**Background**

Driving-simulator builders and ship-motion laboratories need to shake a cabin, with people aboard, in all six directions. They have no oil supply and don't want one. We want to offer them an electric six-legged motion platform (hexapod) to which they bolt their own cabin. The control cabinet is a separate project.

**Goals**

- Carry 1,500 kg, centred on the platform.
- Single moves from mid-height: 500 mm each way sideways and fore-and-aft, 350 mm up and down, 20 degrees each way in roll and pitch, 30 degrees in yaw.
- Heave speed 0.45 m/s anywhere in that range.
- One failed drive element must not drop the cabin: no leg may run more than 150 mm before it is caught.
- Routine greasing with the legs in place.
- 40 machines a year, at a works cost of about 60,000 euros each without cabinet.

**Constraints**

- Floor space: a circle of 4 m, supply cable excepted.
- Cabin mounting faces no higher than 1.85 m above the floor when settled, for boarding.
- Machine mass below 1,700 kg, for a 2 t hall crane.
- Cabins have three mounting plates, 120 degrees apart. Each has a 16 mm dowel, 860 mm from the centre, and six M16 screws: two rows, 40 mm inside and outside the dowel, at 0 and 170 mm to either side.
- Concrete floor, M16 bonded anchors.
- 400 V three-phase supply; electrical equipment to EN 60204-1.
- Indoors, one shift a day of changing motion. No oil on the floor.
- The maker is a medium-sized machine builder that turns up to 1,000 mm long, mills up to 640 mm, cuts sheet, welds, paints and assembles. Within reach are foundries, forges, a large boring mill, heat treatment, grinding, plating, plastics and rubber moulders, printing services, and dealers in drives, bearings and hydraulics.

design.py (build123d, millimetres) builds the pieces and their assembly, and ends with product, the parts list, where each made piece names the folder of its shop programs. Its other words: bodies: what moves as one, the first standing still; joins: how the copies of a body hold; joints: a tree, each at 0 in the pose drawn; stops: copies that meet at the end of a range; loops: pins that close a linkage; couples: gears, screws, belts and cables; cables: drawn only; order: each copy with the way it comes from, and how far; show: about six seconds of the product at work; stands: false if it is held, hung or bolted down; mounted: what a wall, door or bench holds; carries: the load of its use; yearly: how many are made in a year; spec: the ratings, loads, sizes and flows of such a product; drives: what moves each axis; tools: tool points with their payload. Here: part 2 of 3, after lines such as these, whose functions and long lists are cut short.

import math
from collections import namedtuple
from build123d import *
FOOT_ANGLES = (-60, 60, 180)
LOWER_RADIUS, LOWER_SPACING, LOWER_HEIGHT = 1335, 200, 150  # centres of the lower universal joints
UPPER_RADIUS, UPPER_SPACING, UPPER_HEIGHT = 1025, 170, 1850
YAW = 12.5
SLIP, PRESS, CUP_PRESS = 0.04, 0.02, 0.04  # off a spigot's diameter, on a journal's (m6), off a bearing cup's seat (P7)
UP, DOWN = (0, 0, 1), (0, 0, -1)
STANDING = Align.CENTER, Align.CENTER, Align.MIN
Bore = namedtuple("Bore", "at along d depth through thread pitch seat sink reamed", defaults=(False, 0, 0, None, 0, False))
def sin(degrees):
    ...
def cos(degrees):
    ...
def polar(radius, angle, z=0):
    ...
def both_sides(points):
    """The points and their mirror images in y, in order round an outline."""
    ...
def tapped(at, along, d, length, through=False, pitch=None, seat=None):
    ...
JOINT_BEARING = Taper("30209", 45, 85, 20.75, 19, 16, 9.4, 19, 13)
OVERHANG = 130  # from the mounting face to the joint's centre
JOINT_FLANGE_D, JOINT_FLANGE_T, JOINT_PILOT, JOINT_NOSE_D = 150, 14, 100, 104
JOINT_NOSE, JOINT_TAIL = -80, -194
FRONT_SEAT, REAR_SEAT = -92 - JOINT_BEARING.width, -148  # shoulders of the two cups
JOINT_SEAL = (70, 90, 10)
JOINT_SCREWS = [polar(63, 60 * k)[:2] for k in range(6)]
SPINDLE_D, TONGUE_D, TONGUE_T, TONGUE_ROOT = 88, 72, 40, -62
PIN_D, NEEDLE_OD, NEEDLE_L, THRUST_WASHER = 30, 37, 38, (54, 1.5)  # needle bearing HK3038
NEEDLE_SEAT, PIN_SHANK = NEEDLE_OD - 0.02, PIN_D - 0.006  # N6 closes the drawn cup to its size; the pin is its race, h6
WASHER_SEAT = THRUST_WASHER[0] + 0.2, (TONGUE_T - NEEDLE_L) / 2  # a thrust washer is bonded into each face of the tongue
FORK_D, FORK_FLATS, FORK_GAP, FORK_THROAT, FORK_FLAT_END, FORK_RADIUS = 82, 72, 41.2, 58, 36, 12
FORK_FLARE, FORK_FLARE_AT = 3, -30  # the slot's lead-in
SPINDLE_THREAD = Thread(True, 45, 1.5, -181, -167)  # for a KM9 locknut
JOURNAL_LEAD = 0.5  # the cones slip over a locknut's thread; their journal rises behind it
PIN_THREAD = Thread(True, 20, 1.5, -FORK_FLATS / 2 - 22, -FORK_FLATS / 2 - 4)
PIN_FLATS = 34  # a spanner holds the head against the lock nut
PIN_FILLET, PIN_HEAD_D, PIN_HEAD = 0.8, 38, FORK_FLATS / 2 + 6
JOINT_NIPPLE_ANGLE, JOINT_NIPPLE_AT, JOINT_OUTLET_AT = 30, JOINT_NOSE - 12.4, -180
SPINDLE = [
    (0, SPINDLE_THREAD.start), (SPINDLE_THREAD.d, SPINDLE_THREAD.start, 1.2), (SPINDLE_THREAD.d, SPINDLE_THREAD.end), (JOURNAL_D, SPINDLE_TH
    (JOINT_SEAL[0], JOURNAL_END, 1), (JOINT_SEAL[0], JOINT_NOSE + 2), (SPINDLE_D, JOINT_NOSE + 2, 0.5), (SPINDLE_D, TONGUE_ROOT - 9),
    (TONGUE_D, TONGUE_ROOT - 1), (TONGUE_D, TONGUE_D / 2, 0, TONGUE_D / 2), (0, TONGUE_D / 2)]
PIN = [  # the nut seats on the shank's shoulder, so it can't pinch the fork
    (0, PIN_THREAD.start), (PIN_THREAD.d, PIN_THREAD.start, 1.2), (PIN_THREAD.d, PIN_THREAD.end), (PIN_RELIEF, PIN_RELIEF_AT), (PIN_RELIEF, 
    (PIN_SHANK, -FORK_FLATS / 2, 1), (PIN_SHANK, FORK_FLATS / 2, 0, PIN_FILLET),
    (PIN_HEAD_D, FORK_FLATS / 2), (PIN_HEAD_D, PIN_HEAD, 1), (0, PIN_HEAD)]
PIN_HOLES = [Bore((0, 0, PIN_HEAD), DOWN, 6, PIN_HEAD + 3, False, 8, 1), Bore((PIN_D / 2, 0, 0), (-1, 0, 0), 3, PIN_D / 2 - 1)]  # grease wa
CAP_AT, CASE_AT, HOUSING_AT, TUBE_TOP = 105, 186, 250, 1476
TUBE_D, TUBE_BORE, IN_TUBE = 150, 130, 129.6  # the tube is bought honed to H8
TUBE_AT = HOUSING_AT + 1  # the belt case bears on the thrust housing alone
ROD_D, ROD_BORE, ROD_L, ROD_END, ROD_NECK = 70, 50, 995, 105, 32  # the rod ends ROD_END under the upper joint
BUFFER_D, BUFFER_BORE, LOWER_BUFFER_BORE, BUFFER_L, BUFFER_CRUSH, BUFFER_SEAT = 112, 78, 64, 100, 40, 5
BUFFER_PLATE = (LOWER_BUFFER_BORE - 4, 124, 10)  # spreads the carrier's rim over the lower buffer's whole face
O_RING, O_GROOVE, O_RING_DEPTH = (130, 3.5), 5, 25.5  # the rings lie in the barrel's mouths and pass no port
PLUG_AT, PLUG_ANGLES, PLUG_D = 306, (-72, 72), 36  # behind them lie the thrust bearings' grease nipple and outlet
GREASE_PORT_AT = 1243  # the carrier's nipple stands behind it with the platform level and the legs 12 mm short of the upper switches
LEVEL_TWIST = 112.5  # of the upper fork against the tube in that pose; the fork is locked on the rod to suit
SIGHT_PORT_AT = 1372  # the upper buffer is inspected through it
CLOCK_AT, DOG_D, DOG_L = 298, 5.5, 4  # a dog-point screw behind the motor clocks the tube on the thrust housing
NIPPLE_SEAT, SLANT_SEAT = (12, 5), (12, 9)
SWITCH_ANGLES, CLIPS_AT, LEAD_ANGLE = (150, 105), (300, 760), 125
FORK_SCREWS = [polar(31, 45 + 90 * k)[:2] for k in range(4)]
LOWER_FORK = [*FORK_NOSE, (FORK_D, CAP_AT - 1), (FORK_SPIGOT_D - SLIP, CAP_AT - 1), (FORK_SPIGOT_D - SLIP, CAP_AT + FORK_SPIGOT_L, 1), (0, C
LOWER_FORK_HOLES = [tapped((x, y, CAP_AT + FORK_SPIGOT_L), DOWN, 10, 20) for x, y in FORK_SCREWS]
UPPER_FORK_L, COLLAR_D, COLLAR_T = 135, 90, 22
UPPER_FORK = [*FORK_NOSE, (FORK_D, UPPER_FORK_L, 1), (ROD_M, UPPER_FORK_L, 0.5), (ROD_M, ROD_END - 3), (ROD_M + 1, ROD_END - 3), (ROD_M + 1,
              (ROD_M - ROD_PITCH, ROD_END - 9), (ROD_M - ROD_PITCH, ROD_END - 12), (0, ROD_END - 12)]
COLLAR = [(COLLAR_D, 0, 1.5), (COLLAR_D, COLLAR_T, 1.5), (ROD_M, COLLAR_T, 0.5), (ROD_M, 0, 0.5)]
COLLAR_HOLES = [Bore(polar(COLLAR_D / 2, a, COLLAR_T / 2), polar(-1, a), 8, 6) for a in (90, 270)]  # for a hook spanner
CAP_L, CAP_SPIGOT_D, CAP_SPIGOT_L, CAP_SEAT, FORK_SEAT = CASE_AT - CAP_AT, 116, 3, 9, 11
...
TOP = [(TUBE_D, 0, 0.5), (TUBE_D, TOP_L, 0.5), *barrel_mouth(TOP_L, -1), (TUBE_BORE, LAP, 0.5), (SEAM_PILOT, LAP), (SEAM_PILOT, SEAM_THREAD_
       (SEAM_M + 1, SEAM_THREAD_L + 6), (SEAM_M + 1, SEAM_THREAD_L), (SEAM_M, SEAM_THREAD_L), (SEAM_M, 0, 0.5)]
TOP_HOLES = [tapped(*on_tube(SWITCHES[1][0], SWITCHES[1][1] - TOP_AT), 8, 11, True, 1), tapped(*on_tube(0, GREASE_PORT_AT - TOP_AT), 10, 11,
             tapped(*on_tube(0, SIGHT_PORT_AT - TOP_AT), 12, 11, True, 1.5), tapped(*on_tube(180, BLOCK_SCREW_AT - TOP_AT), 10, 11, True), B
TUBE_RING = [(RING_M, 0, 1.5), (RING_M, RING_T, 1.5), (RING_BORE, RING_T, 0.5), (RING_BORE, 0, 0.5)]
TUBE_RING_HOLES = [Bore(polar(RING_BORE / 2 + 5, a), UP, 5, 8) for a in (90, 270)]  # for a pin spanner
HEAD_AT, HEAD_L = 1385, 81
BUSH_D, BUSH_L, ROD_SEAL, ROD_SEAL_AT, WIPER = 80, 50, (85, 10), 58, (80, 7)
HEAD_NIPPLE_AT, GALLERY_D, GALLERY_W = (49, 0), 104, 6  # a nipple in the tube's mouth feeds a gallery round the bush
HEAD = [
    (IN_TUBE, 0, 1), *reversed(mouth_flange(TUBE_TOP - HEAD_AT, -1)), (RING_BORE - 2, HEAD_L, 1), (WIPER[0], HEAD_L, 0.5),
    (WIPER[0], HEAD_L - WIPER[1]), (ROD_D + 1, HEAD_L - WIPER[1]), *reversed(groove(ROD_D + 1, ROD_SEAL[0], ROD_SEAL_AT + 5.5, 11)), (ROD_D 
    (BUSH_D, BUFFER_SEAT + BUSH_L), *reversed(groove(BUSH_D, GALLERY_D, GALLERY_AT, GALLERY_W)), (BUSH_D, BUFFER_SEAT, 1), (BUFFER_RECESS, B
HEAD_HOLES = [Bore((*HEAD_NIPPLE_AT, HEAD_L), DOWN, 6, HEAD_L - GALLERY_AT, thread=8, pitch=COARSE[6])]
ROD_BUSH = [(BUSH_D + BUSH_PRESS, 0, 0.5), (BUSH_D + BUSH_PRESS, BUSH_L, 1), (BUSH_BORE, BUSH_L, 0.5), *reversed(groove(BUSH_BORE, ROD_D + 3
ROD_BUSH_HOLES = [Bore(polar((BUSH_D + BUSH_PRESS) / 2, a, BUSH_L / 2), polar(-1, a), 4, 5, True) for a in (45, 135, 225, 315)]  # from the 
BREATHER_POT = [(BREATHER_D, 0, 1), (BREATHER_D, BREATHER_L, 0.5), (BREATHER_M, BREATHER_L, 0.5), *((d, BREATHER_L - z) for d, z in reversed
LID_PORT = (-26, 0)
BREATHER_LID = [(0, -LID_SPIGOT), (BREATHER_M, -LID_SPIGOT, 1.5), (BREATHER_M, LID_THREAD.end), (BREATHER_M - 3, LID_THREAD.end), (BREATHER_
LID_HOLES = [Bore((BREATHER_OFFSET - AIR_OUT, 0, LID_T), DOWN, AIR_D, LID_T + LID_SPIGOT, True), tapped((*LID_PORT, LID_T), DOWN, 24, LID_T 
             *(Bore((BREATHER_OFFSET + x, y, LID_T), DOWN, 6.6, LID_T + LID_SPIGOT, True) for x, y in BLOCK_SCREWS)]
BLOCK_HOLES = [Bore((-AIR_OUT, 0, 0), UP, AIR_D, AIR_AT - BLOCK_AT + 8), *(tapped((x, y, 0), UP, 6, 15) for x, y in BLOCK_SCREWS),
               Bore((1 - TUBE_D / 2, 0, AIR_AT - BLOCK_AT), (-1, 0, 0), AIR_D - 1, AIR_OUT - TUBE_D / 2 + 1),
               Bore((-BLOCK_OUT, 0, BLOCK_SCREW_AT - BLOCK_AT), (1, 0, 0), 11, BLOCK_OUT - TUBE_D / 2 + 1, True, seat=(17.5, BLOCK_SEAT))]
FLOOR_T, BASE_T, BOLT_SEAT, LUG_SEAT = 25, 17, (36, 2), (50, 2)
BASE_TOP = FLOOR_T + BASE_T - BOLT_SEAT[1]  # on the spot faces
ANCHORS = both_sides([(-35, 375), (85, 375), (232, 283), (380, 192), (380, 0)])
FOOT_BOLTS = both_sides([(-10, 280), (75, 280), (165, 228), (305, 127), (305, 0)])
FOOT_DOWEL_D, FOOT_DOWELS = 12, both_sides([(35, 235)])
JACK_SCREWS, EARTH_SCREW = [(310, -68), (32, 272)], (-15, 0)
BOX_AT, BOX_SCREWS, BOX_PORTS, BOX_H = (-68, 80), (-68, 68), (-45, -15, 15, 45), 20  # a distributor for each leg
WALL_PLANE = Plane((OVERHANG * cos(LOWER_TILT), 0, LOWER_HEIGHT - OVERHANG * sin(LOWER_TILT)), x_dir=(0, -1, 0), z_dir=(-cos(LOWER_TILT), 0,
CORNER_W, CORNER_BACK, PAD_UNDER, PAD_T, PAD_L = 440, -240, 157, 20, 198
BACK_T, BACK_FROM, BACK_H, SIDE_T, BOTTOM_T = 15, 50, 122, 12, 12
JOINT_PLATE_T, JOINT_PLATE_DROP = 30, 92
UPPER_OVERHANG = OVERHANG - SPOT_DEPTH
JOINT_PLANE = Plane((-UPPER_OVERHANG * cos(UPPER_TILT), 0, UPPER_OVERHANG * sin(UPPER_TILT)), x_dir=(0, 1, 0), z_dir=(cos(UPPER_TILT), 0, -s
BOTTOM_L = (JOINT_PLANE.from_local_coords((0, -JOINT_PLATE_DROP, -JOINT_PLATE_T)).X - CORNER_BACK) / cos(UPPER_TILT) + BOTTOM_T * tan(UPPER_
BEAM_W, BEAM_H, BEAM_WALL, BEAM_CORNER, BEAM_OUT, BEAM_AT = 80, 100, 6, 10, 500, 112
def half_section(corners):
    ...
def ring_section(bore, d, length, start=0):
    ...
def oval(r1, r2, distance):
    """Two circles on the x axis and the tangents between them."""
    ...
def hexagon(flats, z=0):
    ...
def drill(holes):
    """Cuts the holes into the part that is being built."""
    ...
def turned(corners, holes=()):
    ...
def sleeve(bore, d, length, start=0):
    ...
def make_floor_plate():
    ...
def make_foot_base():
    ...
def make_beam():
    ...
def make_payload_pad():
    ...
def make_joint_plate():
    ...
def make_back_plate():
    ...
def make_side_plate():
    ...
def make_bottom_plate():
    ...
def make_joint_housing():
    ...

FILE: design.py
def make_joint_spindle():
    with BuildPart() as spindle:
        revolve(half_section(SPINDLE), Axis.Z)
        with Locations(*[(0, side * (TONGUE_T + TONGUE_D) / 2, TONGUE_ROOT) for side in (-1, 1)]):
            Box(2 * TONGUE_D, TONGUE_D, 2 * TONGUE_D, align=STANDING, mode=Mode.SUBTRACT)
        drill([Bore((0, side * TONGUE_T / 2, 0), (0, -side, 0), *WASHER_SEAT) for side in (-1, 1)])
        drill([Bore((0, NEEDLE_L / 2, 0), (0, -1, 0), NEEDLE_SEAT, NEEDLE_L, sink=NEEDLE_SEAT + 1)])
    return spindle.part


def make_joint_pin():
    with BuildPart() as pin:
        revolve(half_section(PIN), Axis.Z)
        Box(2 * PIN_HEAD_D, PIN_FLATS, 4 * FORK_FLATS, mode=Mode.INTERSECT)
        drill(PIN_HOLES)
    return pin.part


def fork(corners, holes=()):
    with BuildPart() as piece:
        revolve(half_section(corners), Axis.Z)
        with BuildSketch(Plane.YZ):
            with Locations((0, FORK_THROAT), *[(side * (FORK_FLATS + FORK_GAP) / 2, FORK_FLAT_END) for side in (-1, 1)]):
                RectangleRounded(FORK_GAP, 2 * FORK_D, FORK_RADIUS, align=(Align.CENTER, Align.MAX))
            Polygon((-FORK_GAP / 2 - FORK_FLARE, -FORK_D / 2), (FORK_GAP / 2 + FORK_FLARE, -FORK_D / 2), (FORK_GAP / 2, FORK_FLARE_AT), (-FORK_GAP / 2, FORK_FLARE_AT), align=None)
        extrude(amount=FORK_D, both=True, mode=Mode.SUBTRACT)
        drill([*(Bore((0, side * FORK_FLATS / 2, 0), (0, -side, 0), PIN_D, FORK_FLATS / 2, sink=PIN_D + 2) for side in (-1, 1)), *holes])
    return piece.part


def make_lower_fork():
    return fork(LOWER_FORK, LOWER_FORK_HOLES)


def make_upper_fork():
    return fork(UPPER_FORK)


def make_collar():
    return turned(COLLAR, COLLAR_HOLES)


# ---------------------------------------------------------------- legs
def make_end_cap():
    return turned(END_CAP, END_CAP_HOLES + BRAKE_HOLES)


def drafted_oval(radii, bottom, top, draft, rounding=0):
    """The belt case's outside or its room; the radii hold at z = 0."""
    with BuildPart() as body:
        extrude(Pos(0, 0, bottom) * oval(*(r - bottom * sin(draft) for r in radii), MOTOR_OFFSET), amount=top - bottom, dir=UP, taper=draft)
        if rounding:
            fillet(body.edges().group_by(Axis.Z)[-1], rounding)
    return body.part


def case_room(stock=0):
    return drafted_oval(ROOM_RADII, -stock, CASE_ROOM, 2 * CASE_DRAFT, 4)


def make_belt_case():
    with BuildPart() as case:
        add(drafted_oval(CASE_RADII, 0, CASE_H, CASE_DRAFT))
        add(case_room(), mode=Mode.SUBTRACT)
        drill([Bore((0, 0, 0), UP, CAP_SPIGOT_D, CAP_SPIGOT_L + 1, sink=CAP_SPIGOT_D + 1), Bore((0, 0, CASE_H), DOWN, HOUSING_PILOT, CASE_H, sink=HOUSING_PILOT + 1),
               Bore((MOTOR_OFFSET, 0, CASE_H), DOWN, CASE_WINDOW, CASE_H)])
        reach, width, depth = TENSION_POCKET
        with BuildSketch(Plane.XY.offset(CASE_H)):
            with Locations((MOTOR_OFFSET + reach / 2, 0)):
                SlotCenterToCenter(reach, width)
        extrude(amount=-depth, mode=Mode.SUBTRACT)
        drill(CASE_HOLES)
    return case.part


def make_case_cover():
    with BuildPart() as cover:
        with BuildSketch():
            add(oval(*CASE_RADII, MOTOR_OFFSET))
            Circle(TUBE_D / 2 + 1, mode=Mode.SUBTRACT)
            with Locations((25, 0)):
                Rectangle(TUBE_D, 2 * TUBE_D, align=(Align.MAX, Align.CENTER), mode=Mode.SUBTRACT)
        extrude(amount=COVER_T)
        drill(COVER_HOLES)
    return cover.part


def motor_plate_outline():
    with BuildSketch() as sketch:
        Circle(PLATE_R)
        with Locations((-PLATE_CUT, 0)):
            Rectangle(PLATE_R, 2 * PLATE_R, align=(Align.MAX, Align.CENTER), mode=Mode.SUBTRACT)
        with Locations(*PLATE_BOLTS), Locations(((PLATE_IN - PLATE_OUT) / 2, 0)):
            SlotCenterToCenter(PLATE_IN + PLATE_OUT, PLATE_SLOT, mode=Mode.SUBTRACT)  # the plate slides to fit and tension the belt
    return sketch.sketch


def make_motor_plate():
    with BuildPart() as plate:
        extrude(motor_plate_outline(), amount=PLATE_T)
        drill([Bore((0, 0, PLATE_T), DOWN, MOTOR_PILOT, PLATE_T, sink=MOTOR_PILOT + 1), *PLATE_HOLES])
    return plate.part


def make_tension_pin():
    return turned(TENSION_PIN, TENSION_PIN_HOLES)


def make_end_washer():
    return turned(END_WASHER)


def make_tube():
    return turned(TUBE, TUBE_HOLES)


def make_tube_top():
    return turned(TOP, TOP_HOLES)


def make_tube_ring():
    return turned(TUBE_RING, TUBE_RING_HOLES)


def make_thrust_housing():
    return turned(THRUST_HOUSING, [*THRUST_HOUSING_HOLES, HOUSING_NIPPLE, HOUSING_OUTLET])


def make_buffer_plate():
    return sleeve(*BUFFER_PLATE)


def make_carrier():
    return turned(CARRIER, [*CARRIER_HOLES, CARRIER_NIPPLE])


def make_rod():
    return turned(ROD, ROD_HOLES)


def make_tip_bush():
    return turned(TIP_BUSH, TIP_BUSH_HOLES)


def make_tip_spacer():
    return turned(TIP_SPACER)


def make_tube_head():
    return turned(HEAD, HEAD_HOLES)


def make_rod_bush():
    return turned(ROD_BUSH, ROD_BUSH_HOLES)


def make_breather_pot():
    return turned(BREATHER_POT)


def make_breather_lid():
    return turned(BREATHER_LID, LID_HOLES)

def make_breather_block():
    with BuildPart() as block:
        with BuildSketch():
            Rectangle(BLOCK_OUT, BLOCK_W, align=(Align.MAX, Align.CENTER))
            fillet(vertices().group_by(Axis.X)[0], 4)
            Circle(TUBE_D / 2, mode=Mode.SUBTRACT)
        extrude(amount=BLOCK_H)
        drill(BLOCK_HOLES)
    return block.part


# ---------------------------------------------------------------- bought drive parts
def key_outline(z, length=KEY[2]):
    """A parallel key's outline on the floor of its keyway."""
    with BuildSketch(Plane.YZ.offset(SHAFT_D / 2 - KEY_SUNK)) as sketch:
        with Locations((0, z)):
            SlotOverall(length, KEY[0], rotation=90)
    return sketch.sketch


def make_key(length=KEY[2]):
    with BuildPart() as key:
        with BuildSketch():
            SlotOverall(length, KEY[0])
        extrude(amount=KEY[1])
        chamfer(key.faces().sort_by(Axis.Z)[0].edges() + key.faces().sort_by(Axis.Z)[-1].edges(), 0.3)
    return key.part


def make_ball_screw():  # drawn without its ball track
    shoulder, track = BELT_AT + PULLEY_HUB[1] - SCREW_AT, THRUST_COLLAR_L + NECK_L
    with BuildPart() as screw:
        revolve(half_section([
            (0, SCREW_END), (SHAFT_D - 0.02, SCREW_END, 1), (SHAFT_D - 0.02, shoulder), (DRIVE_SEAL[0], shoulder, 0.3), (DRIVE_SEAL[0], SCREW_THREAD.start),
            (SCREW_THREAD.d, SCREW_THREAD.start, 1), (SCREW_THREAD.d, SCREW_THREAD.end), (SCREW_BEARING.bore + PRESS, SCREW_THREAD.end + JOURNAL_LEAD),
            (SCREW_BEARING.bore + PRESS, 0), (SCREW_SEAL[0], 0, 1), (SCREW_SEAL[0], THRUST_COLLAR_L, 1),
            (NECK_D, THRUST_COLLAR_L, 3), (NECK_D, track - 3), (SCREW_D, track), (SCREW_D, SCREW_L - 2, 3),
            (TIP_BEARING[0] + 4, SCREW_L - 2), (TIP_BEARING[0] + 4, SCREW_L), (TIP_BEARING[0] + PRESS / 2, SCREW_L), (TIP_BEARING[0] + PRESS / 2, TIP_THREAD.start, 0.3),
            (TIP_THREAD.d, TIP_THREAD.start), (TIP_THREAD.d, TIP_THREAD.end, 1), (0, TIP_THREAD.end)]), Axis.Z)
        extrude(key_outline(KEY_AT - SCREW_AT), amount=KEY[1], mode=Mode.SUBTRACT)
        extrude(key_outline(HUB_KEY_AT - SCREW_AT, HUB_KEY_L), amount=KEY[1], mode=Mode.SUBTRACT)
        drill([tapped((0, 0, SCREW_END), UP, END_THREAD.d, END_THREAD.end - SCREW_END)])
    return screw.part


def make_ball_nut():
    with BuildPart() as nut:
        revolve(half_section([(SCREW_D + 0.4, -NUT_FLANGE_T), (NUT_FLANGE_D, -NUT_FLANGE_T, 1), (NUT_FLANGE_D, 0, 0.5), (NUT_D - SLIP, 0), (NUT_D - SLIP, NUT_L, 1), (SCREW_D + 0.4, NUT_L)]), Axis.Z)
        Box(2 * NUT_FLANGE_D, NUT_FLATS, 4 * NUT_L, mode=Mode.INTERSECT)
        with Locations(*NUT_SCREWS):
            Hole(4.5)
        drill([Bore((NUT_CIRCLE / 2, 0, 0), DOWN, 5, NUT_FLANGE_T / 2 + 3), Bore((0, 0, -NUT_FLANGE_T / 2), (1, 0, 0), 4, NUT_CIRCLE / 2)])  # grease port to the balls
    return nut.part


def make_motor_housing():
    half = MOTOR_SQUARE / 2
    with BuildPart() as housing:
        with BuildSketch():
            RectangleRounded(MOTOR_SQUARE, MOTOR_SQUARE, 8)
            with Locations(*MOTOR_SCREWS):
                Circle(4.5, mode=Mode.SUBTRACT)
        extrude(amount=MOTOR_FLANGE_T)
        with BuildSketch():
            Rectangle(MOTOR_SQUARE, MOTOR_SQUARE)
            with GridLocations(MOTOR_SQUARE, MOTOR_SQUARE, 2, 2):
                RectangleRounded(40, 40, 8, mode=Mode.SUBTRACT)  # flutes for the screws
        extrude(amount=MOTOR_STEP)
        with BuildSketch(Plane.XY.offset(MOTOR_STEP)):  # brake and encoder cover
            Rectangle(MOTOR_SQUARE - 6, MOTOR_SQUARE - 6)
            chamfer(vertices(), 28)
        extrude(amount=MOTOR_L - MOTOR_STEP)
        fillet(housing.edges().group_by(Axis.Z)[-1], 5)
        with BuildSketch(Plane.YZ.offset(half - 4)):  # connector box
            with Locations((0, MOTOR_SOCKET_AT + 27)):
                RectangleRounded(64, 54, 4)
        extrude(amount=34)
        revolve(half_section([(0, -3), (MOTOR_PILOT - SLIP, -3, 0.5), (MOTOR_PILOT - SLIP, 0), (0, 0)]), Axis.Z)
        revolve(half_section([(0, -3), (35.1, -3), (35.1, 22), (100, 22), (100, 185), (30.1, 185), (30.1, 207), (98, 207), (98, MOTOR_L - 6), (0, MOTOR_L - 6)]), Axis.Z, mode=Mode.SUBTRACT)
        drill([Bore((x, y, MOTOR_SOCKET_AT), UP, 20, 14) for x, y in MOTOR_SOCKETS])
    return housing.part


def make_motor_stator():
    return turned([(68, 26), (94, 26, 0, 6), (94, 42), (100, 42), (100, 165), (94, 165), (94, 181, 0, 6), (68, 181), (68, 165), (62, 165), (62, 42), (68, 42)])


def make_motor_rotor():
    with BuildPart() as rotor:
        revolve(half_section([(0, -SHAFT_L), (SHAFT_D + PRESS, -SHAFT_L, 1), (SHAFT_D + PRESS, 0), (35, 0), (35, 22.2), (42, 22.2), (42, 42), (60, 42), (60, 165), (38, 165),
                              (38, 184.8), (30, 184.8), (30, 244), (10, 244), (10, 270), (0, 270)]), Axis.Z)
        extrude(key_outline(KEY_AT - MOTOR_AT), amount=KEY[1], mode=Mode.SUBTRACT)
        drill([tapped((0, 0, -SHAFT_L), UP, 10, 22)])  # DIN 332 D: a screw draws the pulley on and spares the motor's bearings
    return rotor.part


def make_motor_brake():
    return turned([(30.4, 207), (96, 207), (96, 230), (88, 230), (88, 239), (96, 239), (96, 246), (30.4, 246)])


def make_motor_encoder():
    with BuildPart() as encoder:
        revolve(half_section([(10.2, 246), (58, 246), (58, 264), (20, 264), (20, 268), (56, 268), (56, 269.6), (10.2, 269.6)]), Axis.Z)
        with Locations((0, 0, 269.6)), PolarLocations(18, 3):
            Box(8, 12, 2, align=STANDING)  # chips on its board
    return encoder.part


def make_motor_plug():
    return turned([(0, -MOTOR_PLUG_L), (17, -MOTOR_PLUG_L), (22, 12 - MOTOR_PLUG_L), (22, -22), (26, -22, 1), (26, 0, 1), (20, 0), (20, 13, 1), (0, 13)])


def keyed_bore():
    """Cuts the shaft's bore and keyway into the part that is being built."""
    Hole(SHAFT_D / 2)
    Box(SHAFT_D / 2 + 3.3, KEY[0], 4 * PULLEY_FACE, align=(Align.MIN, Align.CENTER, Align.CENTER), mode=Mode.SUBTRACT)


def make_screw_brake():  # magnet, armature and counter plate as one, released
    depth, width, height = BRAKE_NOTCH
    with BuildPart() as brake:
        revolve(half_section([(BRAKE_BORE, 0), (BRAKE_D - SLIP, 0, 1), (BRAKE_D - SLIP, BRAKE_L, 0.5), (BRAKE_BORE, BRAKE_L, 1),
                              *reversed(groove(BRAKE_BORE, DISC_D + 2, DISC_AT + DISC_T / 2, DISC_T + BRAKE_GAP))]), Axis.Z)
        with Locations(*BRAKE_SCREWS):
            Hole(2.75)
        with PolarLocations(BRAKE_D / 2, 1, GLAND_ANGLE):
            Box(2 * depth, width, height, align=STANDING, mode=Mode.SUBTRACT)
    return brake.part


def make_brake_disc():
    with BuildPart() as disc:
        Cylinder(DISC_D / 2, DISC_T, align=STANDING)
        extrude(hexagon(HUB_FLATS + SLIP), amount=DISC_T, mode=Mode.SUBTRACT)
    return disc.part


def make_brake_hub():
    with BuildPart() as hub:
        revolve(half_section([(0, 0), (HUB_D, 0, 2), (HUB_D, HUB_L, 0.5), (0, HUB_L)]), Axis.Z)
        extrude(hexagon(HUB_FLATS), amount=HUB_L, mode=Mode.INTERSECT)
        keyed_bore()
    return hub.part


def pulley(teeth, radius, flanged=False, phase=0):
    tip = radius - BELT_LAND
    with BuildSketch() as gap:
        Polygon((0.3, 3.1), (-3.45, 2.2), (-3.45, -2.2), (0.3, -3.1), align=None)
        fillet(gap.vertices().group_by(Axis.X)[0], 2)
    with BuildPart() as wheel:
        with BuildSketch():
            Circle(tip)
            with PolarLocations(tip, teeth, phase * 360 / teeth):
                add(gap.sketch, mode=Mode.SUBTRACT)
        extrude(amount=PULLEY_FACE / 2, both=True)
        Cylinder(PULLEY_HUB[0] / 2, PULLEY_HUB[1], align=STANDING)
        if flanged:
            with Locations(*[(0, 0, side * (PULLEY_FACE + 1.5) / 2) for side in (-1, 1)]):
                Cylinder(tip + 4, 1.5)
        keyed_bore()
        drill([Bore((0, 0, PULLEY_SCREW_AT - BELT_AT), (1, 0, 0), 8, PULLEY_HUB[0] / 2 + 1)])
    return wheel.part


BELT_LEAN = math.asin((SCREW_PULLEY_R - MOTOR_PULLEY_R) / MOTOR_OFFSET)
BELT_WRAP, BELT_SPAN = SCREW_PULLEY_R * (math.pi / 2 + BELT_LEAN), MOTOR_OFFSET * math.cos(BELT_LEAN)
BELT_L = 2 * (BELT_WRAP + BELT_SPAN + MOTOR_PULLEY_R * (math.pi / 2 - BELT_LEAN))


def on_belt(s, out):
    """The point s along the belt's pitch line from the back of the screw pulley, and out from it."""
    s = math.remainder(s, BELT_L)
    side, s = math.copysign(1, s), abs(s)
    if s > BELT_WRAP + BELT_SPAN:
        turn = (BELT_L / 2 - s) / MOTOR_PULLEY_R
        return MOTOR_OFFSET + (MOTOR_PULLEY_R + out) * math.cos(turn), side * (MOTOR_PULLEY_R + out) * math.sin(turn)
    turn, run = min(s, BELT_WRAP) / SCREW_PULLEY_R, max(s - BELT_WRAP, 0)
    return run * math.sin(turn) - (SCREW_PULLEY_R + out) * math.cos(turn), side * (run * math.cos(turn) + (SCREW_PULLEY_R + out) * math.sin(turn))


def make_belt():
    tooth = [(-2.9, 0), (-2.3, 1.7), (-1, 3.15), (1, 3.15), (2.3, 1.7), (2.9, 0)]
    with BuildPart() as belt:
        with BuildSketch():
            add(oval(SCREW_PULLEY_R + BELT_BACK, MOTOR_PULLEY_R + BELT_BACK, MOTOR_OFFSET))
            Polygon(*reversed([on_belt(k * BELT_L / BELT_TEETH + s, -BELT_LAND - depth) for k in range(BELT_TEETH) for s, depth in tooth]), align=None, mode=Mode.SUBTRACT)
        extrude(amount=BELT_W)
    return belt.part


def taper_cones(bearing):
    """Half a roller's own taper, the distance from the apex to its middle, and the apex's height."""
    slant = (bearing.bore + bearing.od) / 4 / sin(bearing.lean)
    return math.atan(bearing.roller / 2 / slant), slant, bearing.width - 0.53 * bearing.cone - slant * cos(bearing.lean)


def bearing_cup(bearing):
    half, _, apex = taper_cones(bearing)
    slope = 2 * math.tan(math.radians(bearing.lean) + half)
    return turned([(0.08 - apex * slope, 0), (bearing.od, 0, 1), (bearing.od, bearing.cup), (0.08 + (bearing.cup - apex) * slope, bearing.cup)])


def bearing_cone(bearing):  # cone and rollers as one, without the cage
    half, slant, apex = taper_cones(bearing)
    front, low, high, length = bearing.width - bearing.cone, bearing.width - 0.84 * bearing.cone, bearing.width - 0.2 * bearing.cone, 0.68 * bearing.cone
    small, large = (2 * (z - apex) * math.tan(math.radians(bearing.lean) - half) + 0.4 for z in (low, high))
    with BuildPart() as cone:
        revolve(half_section([(bearing.bore, front), (small, front), (small, low), (large, high), (large + 0.7 * bearing.roller, high),
                              (large + 0.7 * bearing.roller, bearing.width), (bearing.bore, bearing.width, 1)]), Axis.Z)
        with PolarLocations(0, bearing.rollers), Locations(Pos(0, 0, apex) * Rot(0, bearing.lean, 0) * Pos(0, 0, slant)):
            Cone((slant - length / 2) * math.tan(half), (slant + length / 2) * math.tan(half), length)
    return cone.part


def make_needle_cup():
    half = NEEDLE_L / 2 - 0.2
    return turned([(PIN_D + 1, -half), (NEEDLE_OD, -half, 0.5), (NEEDLE_OD, half, 0.5), (PIN_D + 1, half), (PIN_D + 1, half - 1), (NEEDLE_OD - 2, half - 1), (NEEDLE_OD - 2, 1 - half), (PIN_D + 1, 1 - half)])


def make_needle_cage():  # the needles are drawn as their envelope
    return sleeve(PIN_D, NEEDLE_OD - 2.04, NEEDLE_L - 2.6, 1.3 - NEEDLE_L / 2)


def make_thrust_washer():
    d, thickness = THRUST_WASHER
    return turned([(PIN_D + 0.6, 0), (d, 0), (d, thickness, 0.5), (PIN_D + 0.6, thickness)])


def make_tip_bearing_inner():
    return sleeve(TIP_BEARING[0], 20.4, TIP_BEARING[2])


def make_tip_bearing_outer():  # with its balls and seals
    _, od, width = TIP_BEARING
    return turned([(21, 0), (od, 0, 0.3), (od, width, 0.3), (21, width)])


def shaft_seal(d, od, width):  # lip seals are drawn as fitted
    return turned([(d + 4, 0), (od, 0), (od, width, 0.5), (od - 4, width), (od - 4, 2.5), (d + 6, 2.5), (d + 6, width - 1), (d + 3, width - 1), (d, width - 2.5), (d, width - 3.5)])


def make_rod_seal():
    od, height = ROD_SEAL
    return turned([(ROD_D + 2, 0), (ROD_D + 5, 0), ((ROD_D + od) / 2, 4.5), (od - 5, 0), (od - 2, 0), (od, 1.5), (od, height, 0.5), (ROD_D + 0.6, height), (ROD_D - 0.1, 3), (ROD_D - 0.1, 1.5)])


def make_wiper():
    od, height = WIPER
    return turned([(ROD_D + 2, 0), (od, 0, 0.5), (od, height), (ROD_D + 5, height), (ROD_D + 2, height + 3), (ROD_D - 0.1, height + 3), (ROD_D - 0.1, height + 1)])


def make_o_ring():
    with BuildPart() as ring:
        Torus(sum(O_RING) / 2, O_RING[1] / 2)
    return ring.part


def buffer(bore):
    return turned([(bore, 0, 0.5), (BUFFER_D, 0, 1), (BUFFER_D, BUFFER_L, 1), (bore, BUFFER_L, 0.5)])


def make_tip_ring():
    with BuildPart() as ring:
        revolve(ring_section(TIP_RING_ROOT, TIP_RING_ROOT + 2 * GUIDE_T, GUIDE_W), Axis.Z)
        Box(ROD_BORE, TIP_RING_GAP, 4 * GUIDE_W, align=(Align.MIN, Align.CENTER, Align.CENTER), mode=Mode.SUBTRACT)  # it grows into this gap as it warms
    return ring.part


def make_joint_cap():
    return turned([(0, 0), (JOINT_BEARING.od, 0), (JOINT_BEARING.od, 10, 0.5), (JOINT_BEARING.od - 5, 10), (JOINT_BEARING.od - 5, 2), (0, 2)])


def make_filter():
    return turned([(0, -FILTER_L), (102, -FILTER_L, 0, 16), (102, 0), (BREATHER_M, 0), (BREATHER_M, 16, 1.5), (84, 16), (84, -10), (40, -10), (40, -100), (0, -100)],
                  [Bore((0, 0, -FILTER_L), UP, 16, 20)])


# ---------------------------------------------------------------- bought fittings
def band(inside, thickness, width):
    with BuildPart() as strap:
        for grow, mode in ((inside + thickness, Mode.ADD), (inside, Mode.SUBTRACT)):
            extrude(oval(TUBE_D / 2 + grow, BREATHER_D / 2 + grow, -BREATHER_OFFSET), amount=width / 2, both=True, mode=mode)
    return strap.part


def make_band_clamp():
    back = -BREATHER_OFFSET - BREATHER_D / 2 - LINER_T
    with BuildPart() as clamp:
        add(band(LINER_T, 0.8, 18))
        with Locations((back - 7.2, 0, 0)):  # worm housing and screw
            Box(14, 26, 16)
            Cylinder(4.5, 46, rotation=(90, 0, 0))
    return clamp.part


def make_earth_clamp():
    with BuildPart() as clamp:
        revolve(ring_section(FORK_D, FORK_D + 1.2, 16, -8), Axis.Z)
        with Locations((-FORK_D / 2 - 7.2, 0, 0)):  # lock and terminal
            Box(14, 18, 11)
            Cylinder(3.5, 32, rotation=(90, 0, 0))
    return clamp.part


def make_cable_clamp():
    with BuildPart() as clamp:
        with BuildSketch():
            with Locations((CLAMP_SCREW[0] + 13, 0)):
                RectangleRounded(42, 56, 8)
            with Locations(CLAMP_SCREW):
                Circle(2.75, mode=Mode.SUBTRACT)
            with Locations(*CLAMP_CABLES):
                Circle(6, mode=Mode.SUBTRACT)
                Rectangle(20, 10, align=(Align.MIN, Align.CENTER), mode=Mode.SUBTRACT)  # a cable goes in with its plug on
        extrude(amount=CLAMP_T)
    return clamp.part


def make_lead_clip():
    with BuildPart() as clip:
        with BuildSketch():
            with Locations((TUBE_D / 2 + 3, 0)):
                RectangleRounded(12, 18, 2)
            with Locations((TUBE_D / 2 + 5, 0)):
                SlotOverall(10, 4.6, rotation=90, mode=Mode.SUBTRACT)
                Rectangle(6, 3.4, align=(Align.MIN, Align.CENTER), mode=Mode.SUBTRACT)
            Circle(TUBE_D / 2, mode=Mode.SUBTRACT)
        extrude(amount=7, both=True)
    return clip.part


def make_type_plate():
    with BuildPart() as plate:
        with BuildSketch():
            RectangleRounded(*TYPE_PLATE[:2], 2)
        extrude(amount=TYPE_PLATE[2])
    return plate.part


def proximity_sensor(length, nut_at):
    with BuildPart() as sensor:
        Cylinder(4, length, align=STANDING)
        extrude(hexagon(13, nut_at), amount=4)  # its lock nut
    return sensor.part


def make_cable_gland():
    with BuildPart() as gland:
        revolve(half_section([(0, -GLAND_DROP - 6), (12, -GLAND_DROP - 6, 0, 4), (12, 7, 0.6), (0, 7)]), Axis.Z)
        extrude(hexagon(14), amount=-4)
        with BuildSketch(Plane.YZ):
            with Locations((0, -GLAND_DROP)):
                Circle(5)
        extrude(amount=GLAND_REACH)
        with BuildSketch(Plane.YZ.offset(GLAND_REACH - 12)):  # cap nut
            with Locations((0, -GLAND_DROP)):
                RegularPolygon(7, 6, major_radius=False)
        extrude(amount=10)
        drill([Bore((0, 0, 7), DOWN, 7, GLAND_DROP + 10), Bore((0, 0, -GLAND_DROP), (1, 0, 0), 4, GLAND_REACH)])
    return gland.part


def make_switch_box():
    with BuildPart() as box:
        with BuildSketch():
            RectangleRounded(30, 152, 5)
            with Locations(*[(0, y) for y in BOX_SCREWS]):
                Circle(2.75, mode=Mode.SUBTRACT)
        extrude(amount=BOX_H)
        drill([Bore((0, y, BOX_H), DOWN, 12, 10) for y in BOX_PORTS])
    return box.part


def make_switch_plug():
    return turned([(0, -9), (12, -9, 0.5), (12, 0), (15, 0), (15, 12), (13, 12), (13, 26), (8, 38), (0, 38)])


def make_earth_lug():
    with BuildPart() as lug:
        with BuildSketch():
            Circle(8)
            Rectangle(7, 44)
            Circle(4.2, mode=Mode.SUBTRACT)
        extrude(amount=1.5)
        with Locations((0, -18, 0), (0, 18, 0)):
            Box(7, 12, 7, align=STANDING)
    return lug.part


def make_harness_connector():
    with BuildPart() as hood:
        with BuildSketch(Plane.YZ):
            RectangleRounded(90, 56, 8, align=(Align.CENTER, Align.MIN))
        extrude(amount=110)
        with Locations((110, 0, 28)):
            Box(30, 78, 44, mode=Mode.SUBTRACT)
    return hood.part


# ---------------------------------------------------------------- fasteners
SOCKET_HEADS = {5: (8.5, 4), 6: (10, 5), 8: (13, 6), 10: (16, 8), 12: (18, 10)}  # diameter, key
HEX_HEADS = {10: (15, 9.2), 12: (18, 7.5), 16: (24, 10), 20: (30, 12.5)}  # across flats, height


def with_socket(corners, key, top, depth):
    with BuildPart() as screw:
        revolve(half_section(corners), Axis.Z)
        extrude(hexagon(key, top), amount=-depth, mode=Mode.SUBTRACT)
    return screw.part


def cap_screw(d, length):
    head, key = SOCKET_HEADS[d]
    return with_socket([(0, -length), (d, -length, 0.6), (d, 0), (head, 0), (head, d, 0.09 * d), (0, d)], key, d, 0.55 * d)


def set_screw(d, length, key):
    return with_socket([(0, -length), (d, -length, 0.6), (d, 0), (0, 0)], key, 0, length / 2)


def make_cover_screw():
    return with_socket([(0, -16), (5, -16, 0.5), (5, -3.1), (11.2, 0), (0, 0)], 3, 0, 2.2)


def make_sight_plug():
    return with_socket([(0, -12), (12, -12, 1), (12, -2.25), (9.6, -2.25), (9.6, 0), (17, 0), (17, 3, 0.5), (0, 3)], 6, 3, 7)


def make_clocking_screw():
    return with_socket([(0, -12), (DOG_D, -12, 0.5), (DOG_D, DOG_L - 12), (8, DOG_L - 12, 0.6), (8, 0), (0, 0)], 4, 0, 4)


def hex_bolt(d, length, flange=0):
    flats, height = HEX_HEADS[d]
    with BuildPart() as bolt:
        extrude(hexagon(flats), amount=height)
        revolve(half_section([(0, -length), (d, -length, 0.6), (d, 0), (0, 0)]), Axis.Z)
        if flange:
            Cylinder(flange / 2, 2, align=STANDING)
    return bolt.part


def flange_nut(d, flange):
    with BuildPart() as nut:
        extrude(hexagon(HEX_HEADS[d][0]), amount=d)
        Cylinder(flange / 2, 3, align=STANDING)
        Hole(d / 2)
    return nut.part


def make_tip_nut():
    with BuildPart() as nut:
        extrude(hexagon(HEX_HEADS[TIP_THREAD.d][0]), amount=10.8)
        revolve(half_section([(0, 0), (17, 0), (17, 14.4, 1.2), (0, 14.4)]), Axis.Z)
        Hole(TIP_THREAD.d / 2)
    return nut.part


def locknut(d, od, height):
    with BuildPart() as nut:
        revolve(half_section([(d, 0), (od - 9, 0), (od, 2.5), (od, height), (d, height)]), Axis.Z)
        with PolarLocations(od / 2, 4):
            Box(5, 6, 4 * height, mode=Mode.SUBTRACT)
    return nut.part


def make_screw_locknut():  # nut and its four axial locking screws as one, without the slits behind its segments
    od, height = SCREW_LOCKNUT
    circle = (od + SCREW_THREAD.d) / 4
    with BuildPart() as nut:
        revolve(half_section([(SCREW_THREAD.d, 0), (od - 6, 0), (od, 3), (od, height, 0.5), (SCREW_THREAD.d, height)]), Axis.Z)
        drill([Bore(polar(circle, 90 * k, height), DOWN, 4.3, 6) for k in range(4)])  # for a face spanner
        with BuildSketch(Plane.XY.offset(height)):
            with PolarLocations(circle, 4, 45):
                RegularPolygon(LOCKNUT_KEY / 2, 6, major_radius=False)
        extrude(amount=-LOCKNUT_KEY, mode=Mode.SUBTRACT)
    return nut.part


def dowel(d, length):
    return turned([(0, 0), (d, 0, d / 10), (d, length, d / 10), (0, length)])


def make_funnel_nipple():
    with BuildPart() as nipple:
        extrude(hexagon(7), amount=3)
        revolve(half_section([(0, -6), (6, -6, 0.6), (6, 0), (0, 0)]), Axis.Z)
        drill([Bore((0, 0, 3), DOWN, 2, 2, sink=5), Bore((0, 0, -6), UP, 2.5, 6)])
    return nipple.part


def make_grease_nipple():
    with BuildPart() as nipple:
        with BuildSketch():
            RegularPolygon(3.5, 6, major_radius=False, rotation=30)
        extrude(amount=3)
        revolve(half_section([(0, -5.5), (6, -5.5, 0.6), (6, 3), (4.9, 4.4), (4.9, 5.8), (6.5, 6.8), (6.5, 7.9), (3.2, 10.5), (2, 10.5), (2, 10), (0, 10)]), Axis.Z)
        with Locations((0, 0, 9.6)):
            Sphere(0.9)  # the ball that closes it
        drill([Bore((0, 0, -5.5), UP, 2.5, 8.5)])
    return nipple.part


def make_anchor():
    # Stud, washer and nut as one, without the 125 mm that are bonded into the floor
    with BuildPart() as anchor:
        revolve(half_section([(0, -FLOOR_T), (16, -FLOOR_T), (16, 0), (40, 0), (40, 3), (16, 3), (16, 34, 1.5), (0, 34)]), Axis.Z)
        extrude(hexagon(HEX_HEADS[16][0], 3), amount=14)
    return anchor.part


# ---------------------------------------------------------------- where each copy stands
PLACES = {}  # piece: [(unit, body, location)]
X, Y, BACK_X, BACK_Y = (1, 0, 0), (0, 1, 0), (-1, 0, 0), (0, -1, 0)
FLIP, ALONG_Y = Rot(180, 0, 0), Rot(-90, 0, 0)
Pivot = namedtuple("Pivot", "unit seat spindle fixed turning fork")  # a universal joint: two frames and three bodies
Leg = namedtuple("Leg", "n unit foot side lower upper length tube rod")


def place(piece, unit, body, frame, *spots):
    PLACES.setdefault(piece, []).extend((unit, body, frame * spot) for spot in spots or [Location()])


def at(z):
    return Pos(0, 0, z)


def each(points, z, turn=Location()):
    return [Pos(x, y, z) * turn for x, y in points]


def radial(angle, radius, z):
    return Rot(0, 0, angle) * Pos(radius, 0, z) * Rot(0, 90, 0)


def point(frame, *local):
    return (frame * Pos(*local)).position


def way(frame, local):
    return point(frame, *local) - frame.position


def pivot(unit, seat, outward, *bodies, along):
    """The pin lies square to spindle and leg, its head away from the twin joint."""
    axis = way(seat, UP)
    pin = axis.cross(along).normalized()
    pin *= math.copysign(1, pin.dot(outward))
    return Pivot(unit, seat, Plane(seat.position, pin.cross(axis), axis).location, *bodies)


def lay_leg(n, k, side):
    foot, corner = FEET[k], CORNERS[k if side > 0 else k - 1]
    low = foot * WALL_PLANE.location * Pos(-side * LOWER_SPACING / 2, 0, OVERHANG)
    high = corner * JOINT_PLANE.location * Pos(-side * UPPER_SPACING / 2, 0, UPPER_OVERHANG)
    span = high.position - low.position
    along = span.normalized()
    tube, rod = (Plane(seat.position, along.cross(along.cross(way(seat, UP))), along).location for seat in (low, high))
    return Leg(n, f"leg {n}", foot, side, pivot(f"lower joint {n}", low, way(foot, Y) * side, "floor", f"lower spindle {n}", f"tube {n}", along=along),
               pivot(f"upper joint {n}", high, way(corner, Y) * -side, "platform", f"upper spindle {n}", f"rod {n}", along=along), span.length, tube, rod)


FEET = [Rot(0, 0, a) * Pos(LOWER_RADIUS, 0, 0) for a in FOOT_ANGLES]
PLATFORM = at(UPPER_HEIGHT) * Rot(0, 0, YAW)
CORNERS = [PLATFORM * Rot(0, 0, a + 60) * Pos(UPPER_RADIUS, 0, 0) for a in FOOT_ANGLES]
LEGS = [lay_leg(2 * k + 1 + (side > 0), k, side) for k in range(3) for side in (-1, 1)]
PIVOTS = [leg.lower for leg in LEGS] + [leg.upper for leg in LEGS]


def place_foot(unit, frame):
    on = unit, "floor", frame
    place("Floor plate", *on)
    place("Anchor", *on, *each(ANCHORS, FLOOR_T))
    place("Foot base", *on, at(FLOOR_T))
    place("Foot bolt", *on, *each(FOOT_BOLTS, BASE_TOP))
    place("Foot dowel", *on, *each(FOOT_DOWELS, 0))
    place("Jack screw", *on, *each(JACK_SCREWS, FLOOR_T + 70))
    place("Earth lug", *on, Pos(*EARTH_SCREW, BASE_TOP))
    place("Earth screw", *on, Pos(*EARTH_SCREW, BASE_TOP + 1.5))
    for box in each(both_sides([BOX_AT]), FLOOR_T):
        place("Switch box", *on, box)
        place("Box screw", *on, *(box * Pos(0, y, BOX_H) for y in BOX_SCREWS))
        place("Switch plug", *on, *(box * Pos(0, y, BOX_H) for y in BOX_PORTS))


def place_corner(unit, frame):
    on = unit, "platform", frame
    place("Payload pad", *on, Pos(CORNER_BACK, 0, PAD_UNDER))
    place("Joint plate", *on, JOINT_PLANE.location)
    place("Back plate", *on, Pos(CORNER_BACK - BACK_T, 0, BACK_FROM) * Plane.YZ.location)
    place("Side plate", *on, *(Pos(CORNER_BACK, y, 0) * Rot(90, 0, 0) for y in (SIDE_T - CORNER_W / 2, CORNER_W / 2)))
    place("Bottom plate", *on, JOINT_PLANE.location * Pos(0, -JOINT_PLATE_DROP, -JOINT_PLATE_T - BOTTOM_L / 2) * ALONG_Y)
    place("Beam", *on, Pos(-UPPER_RADIUS, 0, BEAM_AT) * Rot(0, 0, 60) * Pos(BEAM_OUT, 0, 0) * Rot(0, 0, 90))


def place_pivot(joint):
    fixed, turning, fork = (joint.unit, joint.fixed, joint.seat), (joint.unit, joint.turning, joint.spindle), (joint.unit, joint.fork, joint.spindle * ALONG_Y)
    bearings = at(FRONT_SEAT), at(REAR_SEAT) * FLIP
    place("Joint housing", *fixed)
    place("Joint screw", *fixed, *each(JOINT_SCREWS, JOINT_FLANGE_T - OVERHANG))
    place("Joint bearing cup", *fixed, *bearings)
    place("Joint seal", *fixed, at(JOINT_NOSE - 1) * FLIP)
    place("Joint cap", *fixed, at(JOINT_TAIL))
    place("Joint spindle", *turning)
    place("Joint bearing cone", *turning, *bearings)
    place("Spindle locknut", *turning, at(REAR_SEAT - JOINT_BEARING.width) * FLIP)
    place("Needle cup", *turning, ALONG_Y)
    place("Thrust washer", *turning, ALONG_Y * at(NEEDLE_L / 2), ALONG_Y * FLIP * at(NEEDLE_L / 2))
    place("Needle cage", *fork)
    place("Joint pin", *fork)
    place("Pin nut", *fork, at(-FORK_FLATS / 2) * FLIP)
    place("Grease nipple", *fork, at(PIN_HEAD))
    place("Grease nipple", *fixed, radial(JOINT_NIPPLE_ANGLE, JOINT_NOSE_D / 2, JOINT_NIPPLE_AT))


def on_case_flank(along, z):
    """On the belt case's straight, drafted side."""
    spread = math.degrees(math.asin((CASE_RADII[1] - CASE_RADII[0]) / MOTOR_OFFSET))
    return at(CASE_AT) * Rot(0, 0, spread) * Pos(along, CASE_RADII[0]) * Rot(CASE_DRAFT, 0, 0) * at(z) * ALONG_Y

def place_leg(leg):
    tube, screw, rod = (leg.unit, f"tube {leg.n}", leg.tube), (leg.unit, f"screw {leg.n}", leg.tube), (leg.unit, f"rod {leg.n}", leg.rod)
    motor, rotor = ((leg.unit, f"{body} {leg.n}", leg.tube * Pos(MOTOR_OFFSET, 0, MOTOR_AT)) for body in ("tube", "rotor"))
    breather = leg.unit, f"tube {leg.n}", leg.tube * Pos(-BREATHER_OFFSET, 0, BREATHER_AT)
    carrier = leg.unit, f"rod {leg.n}", leg.rod * at(CARRIER_AT) * Rot(0, 0, leg.side * LEVEL_TWIST)
    tip, tip_bearings = (leg.unit, f"tip bush {leg.n}", leg.tube), [at(SCREW_AT + SCREW_L + z) for z in (0, TIP_L - TIP_BEARING[2])]
    bearings = at(HOUSING_AT + UPPER_SEAT), at(HOUSING_AT + LOWER_SEAT) * FLIP
    place("Lower fork", *tube)
    place("Earth clamp", *tube, at(CAP_AT - 10))
    place("End cap", *tube, at(CAP_AT))
    place("Fork screw", *tube, *each(FORK_SCREWS, CAP_AT + WELL_FLOOR - FORK_SEAT))
    place("Cap screw", *tube, *each(CAP_SCREWS, CAP_AT + CAP_SEAT, FLIP))
    place("Screw brake", *tube, at(CAP_AT + WELL_FLOOR))
    place("Brake screw", *tube, *each(BRAKE_SCREWS, CAP_AT + WELL_FLOOR + BRAKE_L))
    place("Cable gland", *tube, Rot(0, 0, GLAND_ANGLE) * Pos(GLAND_R, 0, CAP_AT))
    place("Screw sensor", *tube, radial(SENSOR_ANGLE, SENSOR_TIP, SENSOR_AT))
    place("Belt case", *tube, at(CASE_AT))
    place("Case screw", *tube, *each(HOUSING_SCREWS, CASE_AT + CASE_ROOM + 2, FLIP))
    place("Case cover", *tube, at(CASE_AT - COVER_T))
    place("Cover screw", *tube, *each(COVER_SCREWS, CASE_AT - COVER_T, FLIP))
    place("Belt", *tube, at(BELT_AT - BELT_W / 2))
    place("Type plate", *tube, on_case_flank(CASE_TYPE_AT, CASE_H / 2))
    place("Type plate", *motor, Pos(0, MOTOR_SQUARE / 2, MOTOR_TYPE_AT) * ALONG_Y * Rot(0, 0, 90))
    place("Tube ring", *tube, at(TUBE_AT), at(TUBE_TOP) * FLIP)
    place("Tube", *tube, at(TUBE_AT))
    place("Tube top", *tube, at(TOP_AT))
    place("Thrust housing", *tube, at(HOUSING_AT))
    place("Housing dowel", *tube, Pos(*HOUSING_DOWEL_AT, HOUSING_AT - HOUSING_DOWEL[1] / 2))
    place("Clocking screw", *tube, radial(0, TUBE_D / 2 - 1.5, CLOCK_AT))
    place("Funnel nipple", *tube, at(HOUSING_AT) * Plane(HOUSING_NIPPLE.at, z_dir=HOUSING_NIPPLE.along).location * at(SLANT_SEAT[1]) * FLIP)
    place("Thrust bearing cup", *tube, *bearings)
    place("Screw seal", *tube, at(HOUSING_AT + HOUSING_DECK - 1) * FLIP)
    place("Drive seal", *tube, at(DRIVE_SEAL_AT))
    place("O-ring", *tube, at(TUBE_AT + O_RING_DEPTH), at(TUBE_TOP - O_RING_DEPTH))
    place("Lower buffer", *tube, at(HOUSING_AT + HOUSING_DECK))
    place("Buffer", *tube, at(HEAD_AT + BUFFER_SEAT) * FLIP)
    place("Buffer plate", *tube, at(HOUSING_AT + HOUSING_DECK + BUFFER_L))
    place("Tube head", *tube, at(HEAD_AT))
    place("Rod bush", *tube, at(HEAD_AT + BUFFER_SEAT))
    place("Rod seal", *tube, at(HEAD_AT + ROD_SEAL_AT + 1))
    place("Wiper", *tube, at(HEAD_AT + HEAD_L - WIPER[1]))
    place("Grease nipple", *tube, Pos(*HEAD_NIPPLE_AT, HEAD_AT + HEAD_L))
    place("Sight plug", *tube, radial(0, TUBE_D / 2, SIGHT_PORT_AT))
    place("Tube plug", *tube, *(radial(a, TUBE_D / 2 + 0.5, PLUG_AT) for a in PLUG_ANGLES))
    place("Grease plug", *tube, radial(0, TUBE_D / 2 + 1, GREASE_PORT_AT))
    place("Limit switch", *tube, *(radial(angle, TUBE_BORE / 2 + 0.5, z) for angle, z in SWITCHES))
    place("Lead clip", *tube, *(Rot(0, 0, LEAD_ANGLE) * at(z) for z in CLIPS_AT))
    place("Breather block", *tube, at(BLOCK_AT))
    place("Block screw", *tube, radial(180, BLOCK_OUT - BLOCK_SEAT, BLOCK_SCREW_AT))
    place("Lid screw", *tube, *each(BLOCK_SCREWS, BLOCK_AT - LID_T - LID_SPIGOT, FLIP))
    place("Band liner", *tube, at(BAND_AT))
    place("Band clamp", *tube, at(BAND_AT))
    place("Breather pot", *breather)
    place("Breather lid", *breather, at(BREATHER_L))
    place("Lid plug", *breather, Pos(*LID_PORT, BREATHER_L + LID_T - 2))
    place("Filter", *breather)
    for piece in ("Motor housing", "Motor stator", "Motor brake", "Motor encoder", "Cable clamp"):
        place(piece, *motor)
    place("Motor plate", *motor, at(-PLATE_T))
    place("Tension pin", *motor, Pos(TENSION_PIN_AT, 0, -PLATE_T))
    place("Tension screw", *motor, radial(0, TENSION_SCREW_AT, -PLATE_T - TENSION_DROP))
    place("Motor screw", *motor, *each(MOTOR_SCREWS, MOTOR_FLANGE_T))
    place("Plate bolt", *motor, *each(PLATE_BOLTS, 0))
    place("Motor plug", *motor, *each(MOTOR_SOCKETS, MOTOR_SOCKET_AT))
    place("Clamp screw", *motor, Pos(*CLAMP_SCREW, CLAMP_T))
    place("Motor rotor", *rotor)
    place("Motor pulley", *rotor, at(BELT_AT - MOTOR_AT))
    place("Ball screw", *screw, at(SCREW_AT))
    place("Screw pulley", *screw, at(BELT_AT))
    place("Brake key", *screw, radial(0, SHAFT_D / 2 - KEY_SUNK, HUB_KEY_AT))
    place("Brake hub", *screw, at(HUB_AT))
    place("Brake disc", *screw, at(CAP_AT + WELL_FLOOR + DISC_AT))
    place("End washer", *screw, at(HUB_AT) * FLIP)
    place("End screw", *screw, at(HUB_AT - END_WASHER_T) * FLIP)
    for shaft, start in ((screw, 0), (rotor, MOTOR_AT)):
        place("Key", *shaft, radial(0, SHAFT_D / 2 - KEY_SUNK, KEY_AT - start))
        place("Pulley set screw", *shaft, radial(0, SHAFT_D / 2 - KEY_SUNK + KEY[1] + 10, PULLEY_SCREW_AT - start))
    place("Thrust bearing cone", *screw, *bearings)
    place("Screw locknut", *screw, at(HOUSING_AT + LOWER_SEAT - SCREW_BEARING.width) * FLIP)
    place("Tip bush", *tip, at(SCREW_AT + SCREW_L))
    place("Tip ring", *tip, at(SCREW_AT + SCREW_L + (TIP_L - GUIDE_W) / 2))
    place("Tip bearing outer", *tip, *tip_bearings)
    place("Tip bearing inner", *screw, *tip_bearings)
    place("Tip spacer", *screw, at(SCREW_AT + SCREW_L + TIP_BEARING[2]))
    place("Tip nut", *screw, at(SCREW_AT + SCREW_L + TIP_L))
    place("Rod", *rod, at(-ROD_END - ROD_L))
    place("Carrier", *carrier)
    place("Guide ring", *carrier, *(at(z - GUIDE_W / 2) for z in GUIDES_AT))
    place("Carrier set screw", *carrier, radial(180, SOCKET_D / 2, CARRIER_SCREW_AT))
    place("Funnel nipple", *carrier, radial(0, CARRIER_D / 2 - NIPPLE_SEAT[1], GREASE_AT))
    place("Ball nut", *carrier, at(NUT_SEAT))
    place("Nut screw", *carrier, *each(NUT_SCREWS, NUT_SEAT - NUT_FLANGE_T, FLIP))
    place("Collar", *rod, at(-UPPER_FORK_L - COLLAR_T))
    place("Upper fork", *rod, FLIP)


for k in range(3):
    place_foot(f"foot {k + 1}", FEET[k])
    place_corner(f"corner {k + 1}", CORNERS[k])
for joint in PIVOTS:
    place_pivot(joint)
for leg in LEGS:
    place_leg(leg)
HARNESS_END = Pos(-1290, 1560, 0) * Rot(0, 0, 105)
place("Harness connector", "harness", "floor", HARNESS_END)


def copies(piece, shape):
    return [location * shape for _, _, location in PLACES[piece]]


def named(unit, *pieces):
    return [f"{piece}-{k}" for piece in pieces for k, entry in enumerate(PLACES[piece], 1) if entry[0] == unit]


if __name__ == "__main__":
    assembly = Compound(children=[
        *copies("Floor plate", make_floor_plate()),  # Floor plate
        *copies("Foot base", make_foot_base()),  # Foot base
        *copies("Beam", make_beam()),  # Beam
        *copies("Payload pad", make_payload_pad()),  # Payload pad
        *copies("Joint plate", make_joint_plate()),  # Joint plate
        *copies("Back plate", make_back_plate()),  # Back plate
        *copies("Side plate", make_side_plate()),  # Side plate
        *copies("Bottom plate", make_bottom_plate()),  # Bottom plate
        *copies("Joint housing", make_joint_housing()),  # Joint housing
        *copies("Joint spindle", make_joint_spindle()),  # Joint spindle
        *copies("Joint pin", make_joint_pin()),  # Joint pin
        *copies("Lower fork", make_lower_fork()),  # Lower fork
        *copies("Upper fork", make_upper_fork()),  # Upper fork
        *copies("Collar", make_collar()),  # Collar
        *copies("End cap", make_end_cap()),  # End cap
        *copies("Belt case", make_belt_case()),  # Belt case
        *copies("Case cover", make_case_cover()),  # Case cover
        *copies("Motor plate", make_motor_plate()),  # Motor plate
        *copies("Tension pin", make_tension_pin()),  # Tension pin
        *copies("End washer", make_end_washer()),  # End washer
        *copies("Tube", make_tube()),  # Tube
        *copies("Tube top", make_tube_top()),  # Tube top
        *copies("Tube ring", make_tube_ring()),  # Tube ring
        *copies("Thrust housing", make_thrust_housing()),  # Thrust housing
        *copies("Buffer plate", make_buffer_plate()),  # Buffer plate
        *copies("Carrier", make_carrier()),  # Carrier
        *copies("Rod", make_rod()),  # Rod
        *copies("Tip bush", make_tip_bush()),  # Tip bush
        *copies("Tip spacer", make_tip_spacer()),  # Tip spacer
        *copies("Tube head", make_tube_head()),  # Tube head
        *copies("Rod bush", make_rod_bush()),  # Rod bush
        *copies("Breather pot", make_breather_pot()),  # Breather pot
        *copies("Breather lid", make_breather_lid()),  # Breather lid
        *copies("Breather block", make_breather_block()),  # Breather block
        *copies("Motor housing", make_motor_housing()),  # Motor housing
        *copies("Motor stator", make_motor_stator()),  # Motor stator
        *copies("Motor rotor", make_motor_rotor()),  # Motor rotor
        *copies("Motor brake", make_motor_brake()),  # Motor brake
        *copies("Motor encoder", make_motor_encoder()),  # Motor encoder
        *copies("Motor plug", make_motor_plug()),  # Motor plug
        *copies("Motor pulley", pulley(MOTOR_TEETH, MOTOR_PULLEY_R, flanged=True, phase=BELT_TEETH / 2)),  # Motor pulley
        *copies("Screw pulley", pulley(SCREW_TEETH, SCREW_PULLEY_R)),  # Screw pulley
        *copies("Belt", make_belt()),  # Belt
        *copies("Key", make_key()),  # Key
        *copies("Screw brake", make_screw_brake()),  # Screw brake
        *copies("Brake disc", make_brake_disc()),  # Brake disc
        *copies("Brake hub", make_brake_hub()),  # Brake hub
        *copies("Brake key", make_key(HUB_KEY_L)),  # Brake key
        *copies("Ball screw", make_ball_screw()),  # Ball screw
        *copies("Ball nut", make_ball_nut()),  # Ball nut
        *copies("Thrust bearing cup", bearing_cup(SCREW_BEARING)),  # Thrust bearing cup
        *copies("Thrust bearing cone", bearing_cone(SCREW_BEARING)),  # Thrust bearing cone
        *copies("Tip bearing inner", make_tip_bearing_inner()),  # Tip bearing inner
        *copies("Tip bearing outer", make_tip_bearing_outer()),  # Tip bearing outer
        *copies("Joint bearing cup", bearing_cup(JOINT_BEARING)),  # Joint bearing cup
        *copies("Joint bearing cone", bearing_cone(JOINT_BEARING)),  # Joint bearing cone
        *copies("Needle cup", make_needle_cup()),  # Needle cup
        *copies("Needle cage", make_needle_cage()),  # Needle cage
        *copies("Thrust washer", make_thrust_washer()),  # Thrust washer
        *copies("Guide ring", sleeve(GUIDE_ROOT, GUIDE_ROOT + 2 * GUIDE_T, GUIDE_W)),  # Guide ring
        *copies("Tip ring", make_tip_ring()),  # Tip ring
        *copies("Buffer", buffer(BUFFER_BORE)),  # Buffer
        *copies("Lower buffer", buffer(LOWER_BUFFER_BORE)),  # Lower buffer
        *copies("Joint seal", shaft_seal(*JOINT_SEAL)),  # Joint seal
        *copies("Joint cap", make_joint_cap()),  # Joint cap
        *copies("Screw seal", shaft_seal(*SCREW_SEAL)),  # Screw seal
        *copies("Drive seal", shaft_seal(*DRIVE_SEAL)),  # Drive seal
        *copies("Rod seal", make_rod_seal()),  # Rod seal
        *copies("Wiper", make_wiper()),  # Wiper
        *copies("O-ring", make_o_ring()),  # O-ring
        *copies("Filter", make_filter()),  # Filter
        *copies("Band liner", band(0, LINER_T, 32)),  # Band liner
        *copies("Band clamp", make_band_clamp()),  # Band clamp
        *copies("Earth clamp", make_earth_clamp()),  # Earth clamp
        *copies("Earth lug", make_earth_lug()),  # Earth lug
        *copies("Cable clamp", make_cable_clamp()),  # Cable clamp
        *copies("Lead clip", make_lead_clip()),  # Lead clip
        *copies("Type plate", make_type_plate()),  # Type plate
        *copies("Limit switch", proximity_sensor(32, 9.5)),  # Limit switch
        *copies("Screw sensor", proximity_sensor(SENSOR_L, TUBE_D / 2 - SENSOR_TIP)),  # Screw sensor
        *copies("Cable gland", make_cable_gland()),  # Cable gland
        *copies("Switch box", make_switch_box()),  # Switch box
        *copies("Switch plug", make_switch_plug()),  # Switch plug
        *copies("Harness connector", make_harness_connector()),  # Harness connector
        *copies("Tube plug", set_screw(PLUG_D, 10, 12)),  # Tube plug
        *copies("Grease plug", set_screw(10, 8, 5)),  # Grease plug
        *copies("Sight plug", make_sight_plug()),  # Sight plug
        *copies("Lid plug", set_screw(24, 12, 12)),  # Lid plug
        *copies("Grease nipple", make_grease_nipple()),  # Grease nipple
        *copies("Funnel nipple", make_funnel_nipple()),  # Funnel nipple
        *copies("Spindle locknut", locknut(SPINDLE_THREAD.d, 65, 10)),  # Spindle locknut
        *copies("Screw locknut", make_screw_locknut()),  # Screw locknut
        *copies("Pin nut", flange_nut(PIN_THREAD.d, 42.8)),  # Pin nut
        *copies("Tip nut", make_tip_nut()),  # Tip nut
        *copies("Anchor", make_anchor()),  # Anchor
        *copies("Foot bolt", hex_bolt(16, 35)),  # Foot bolt
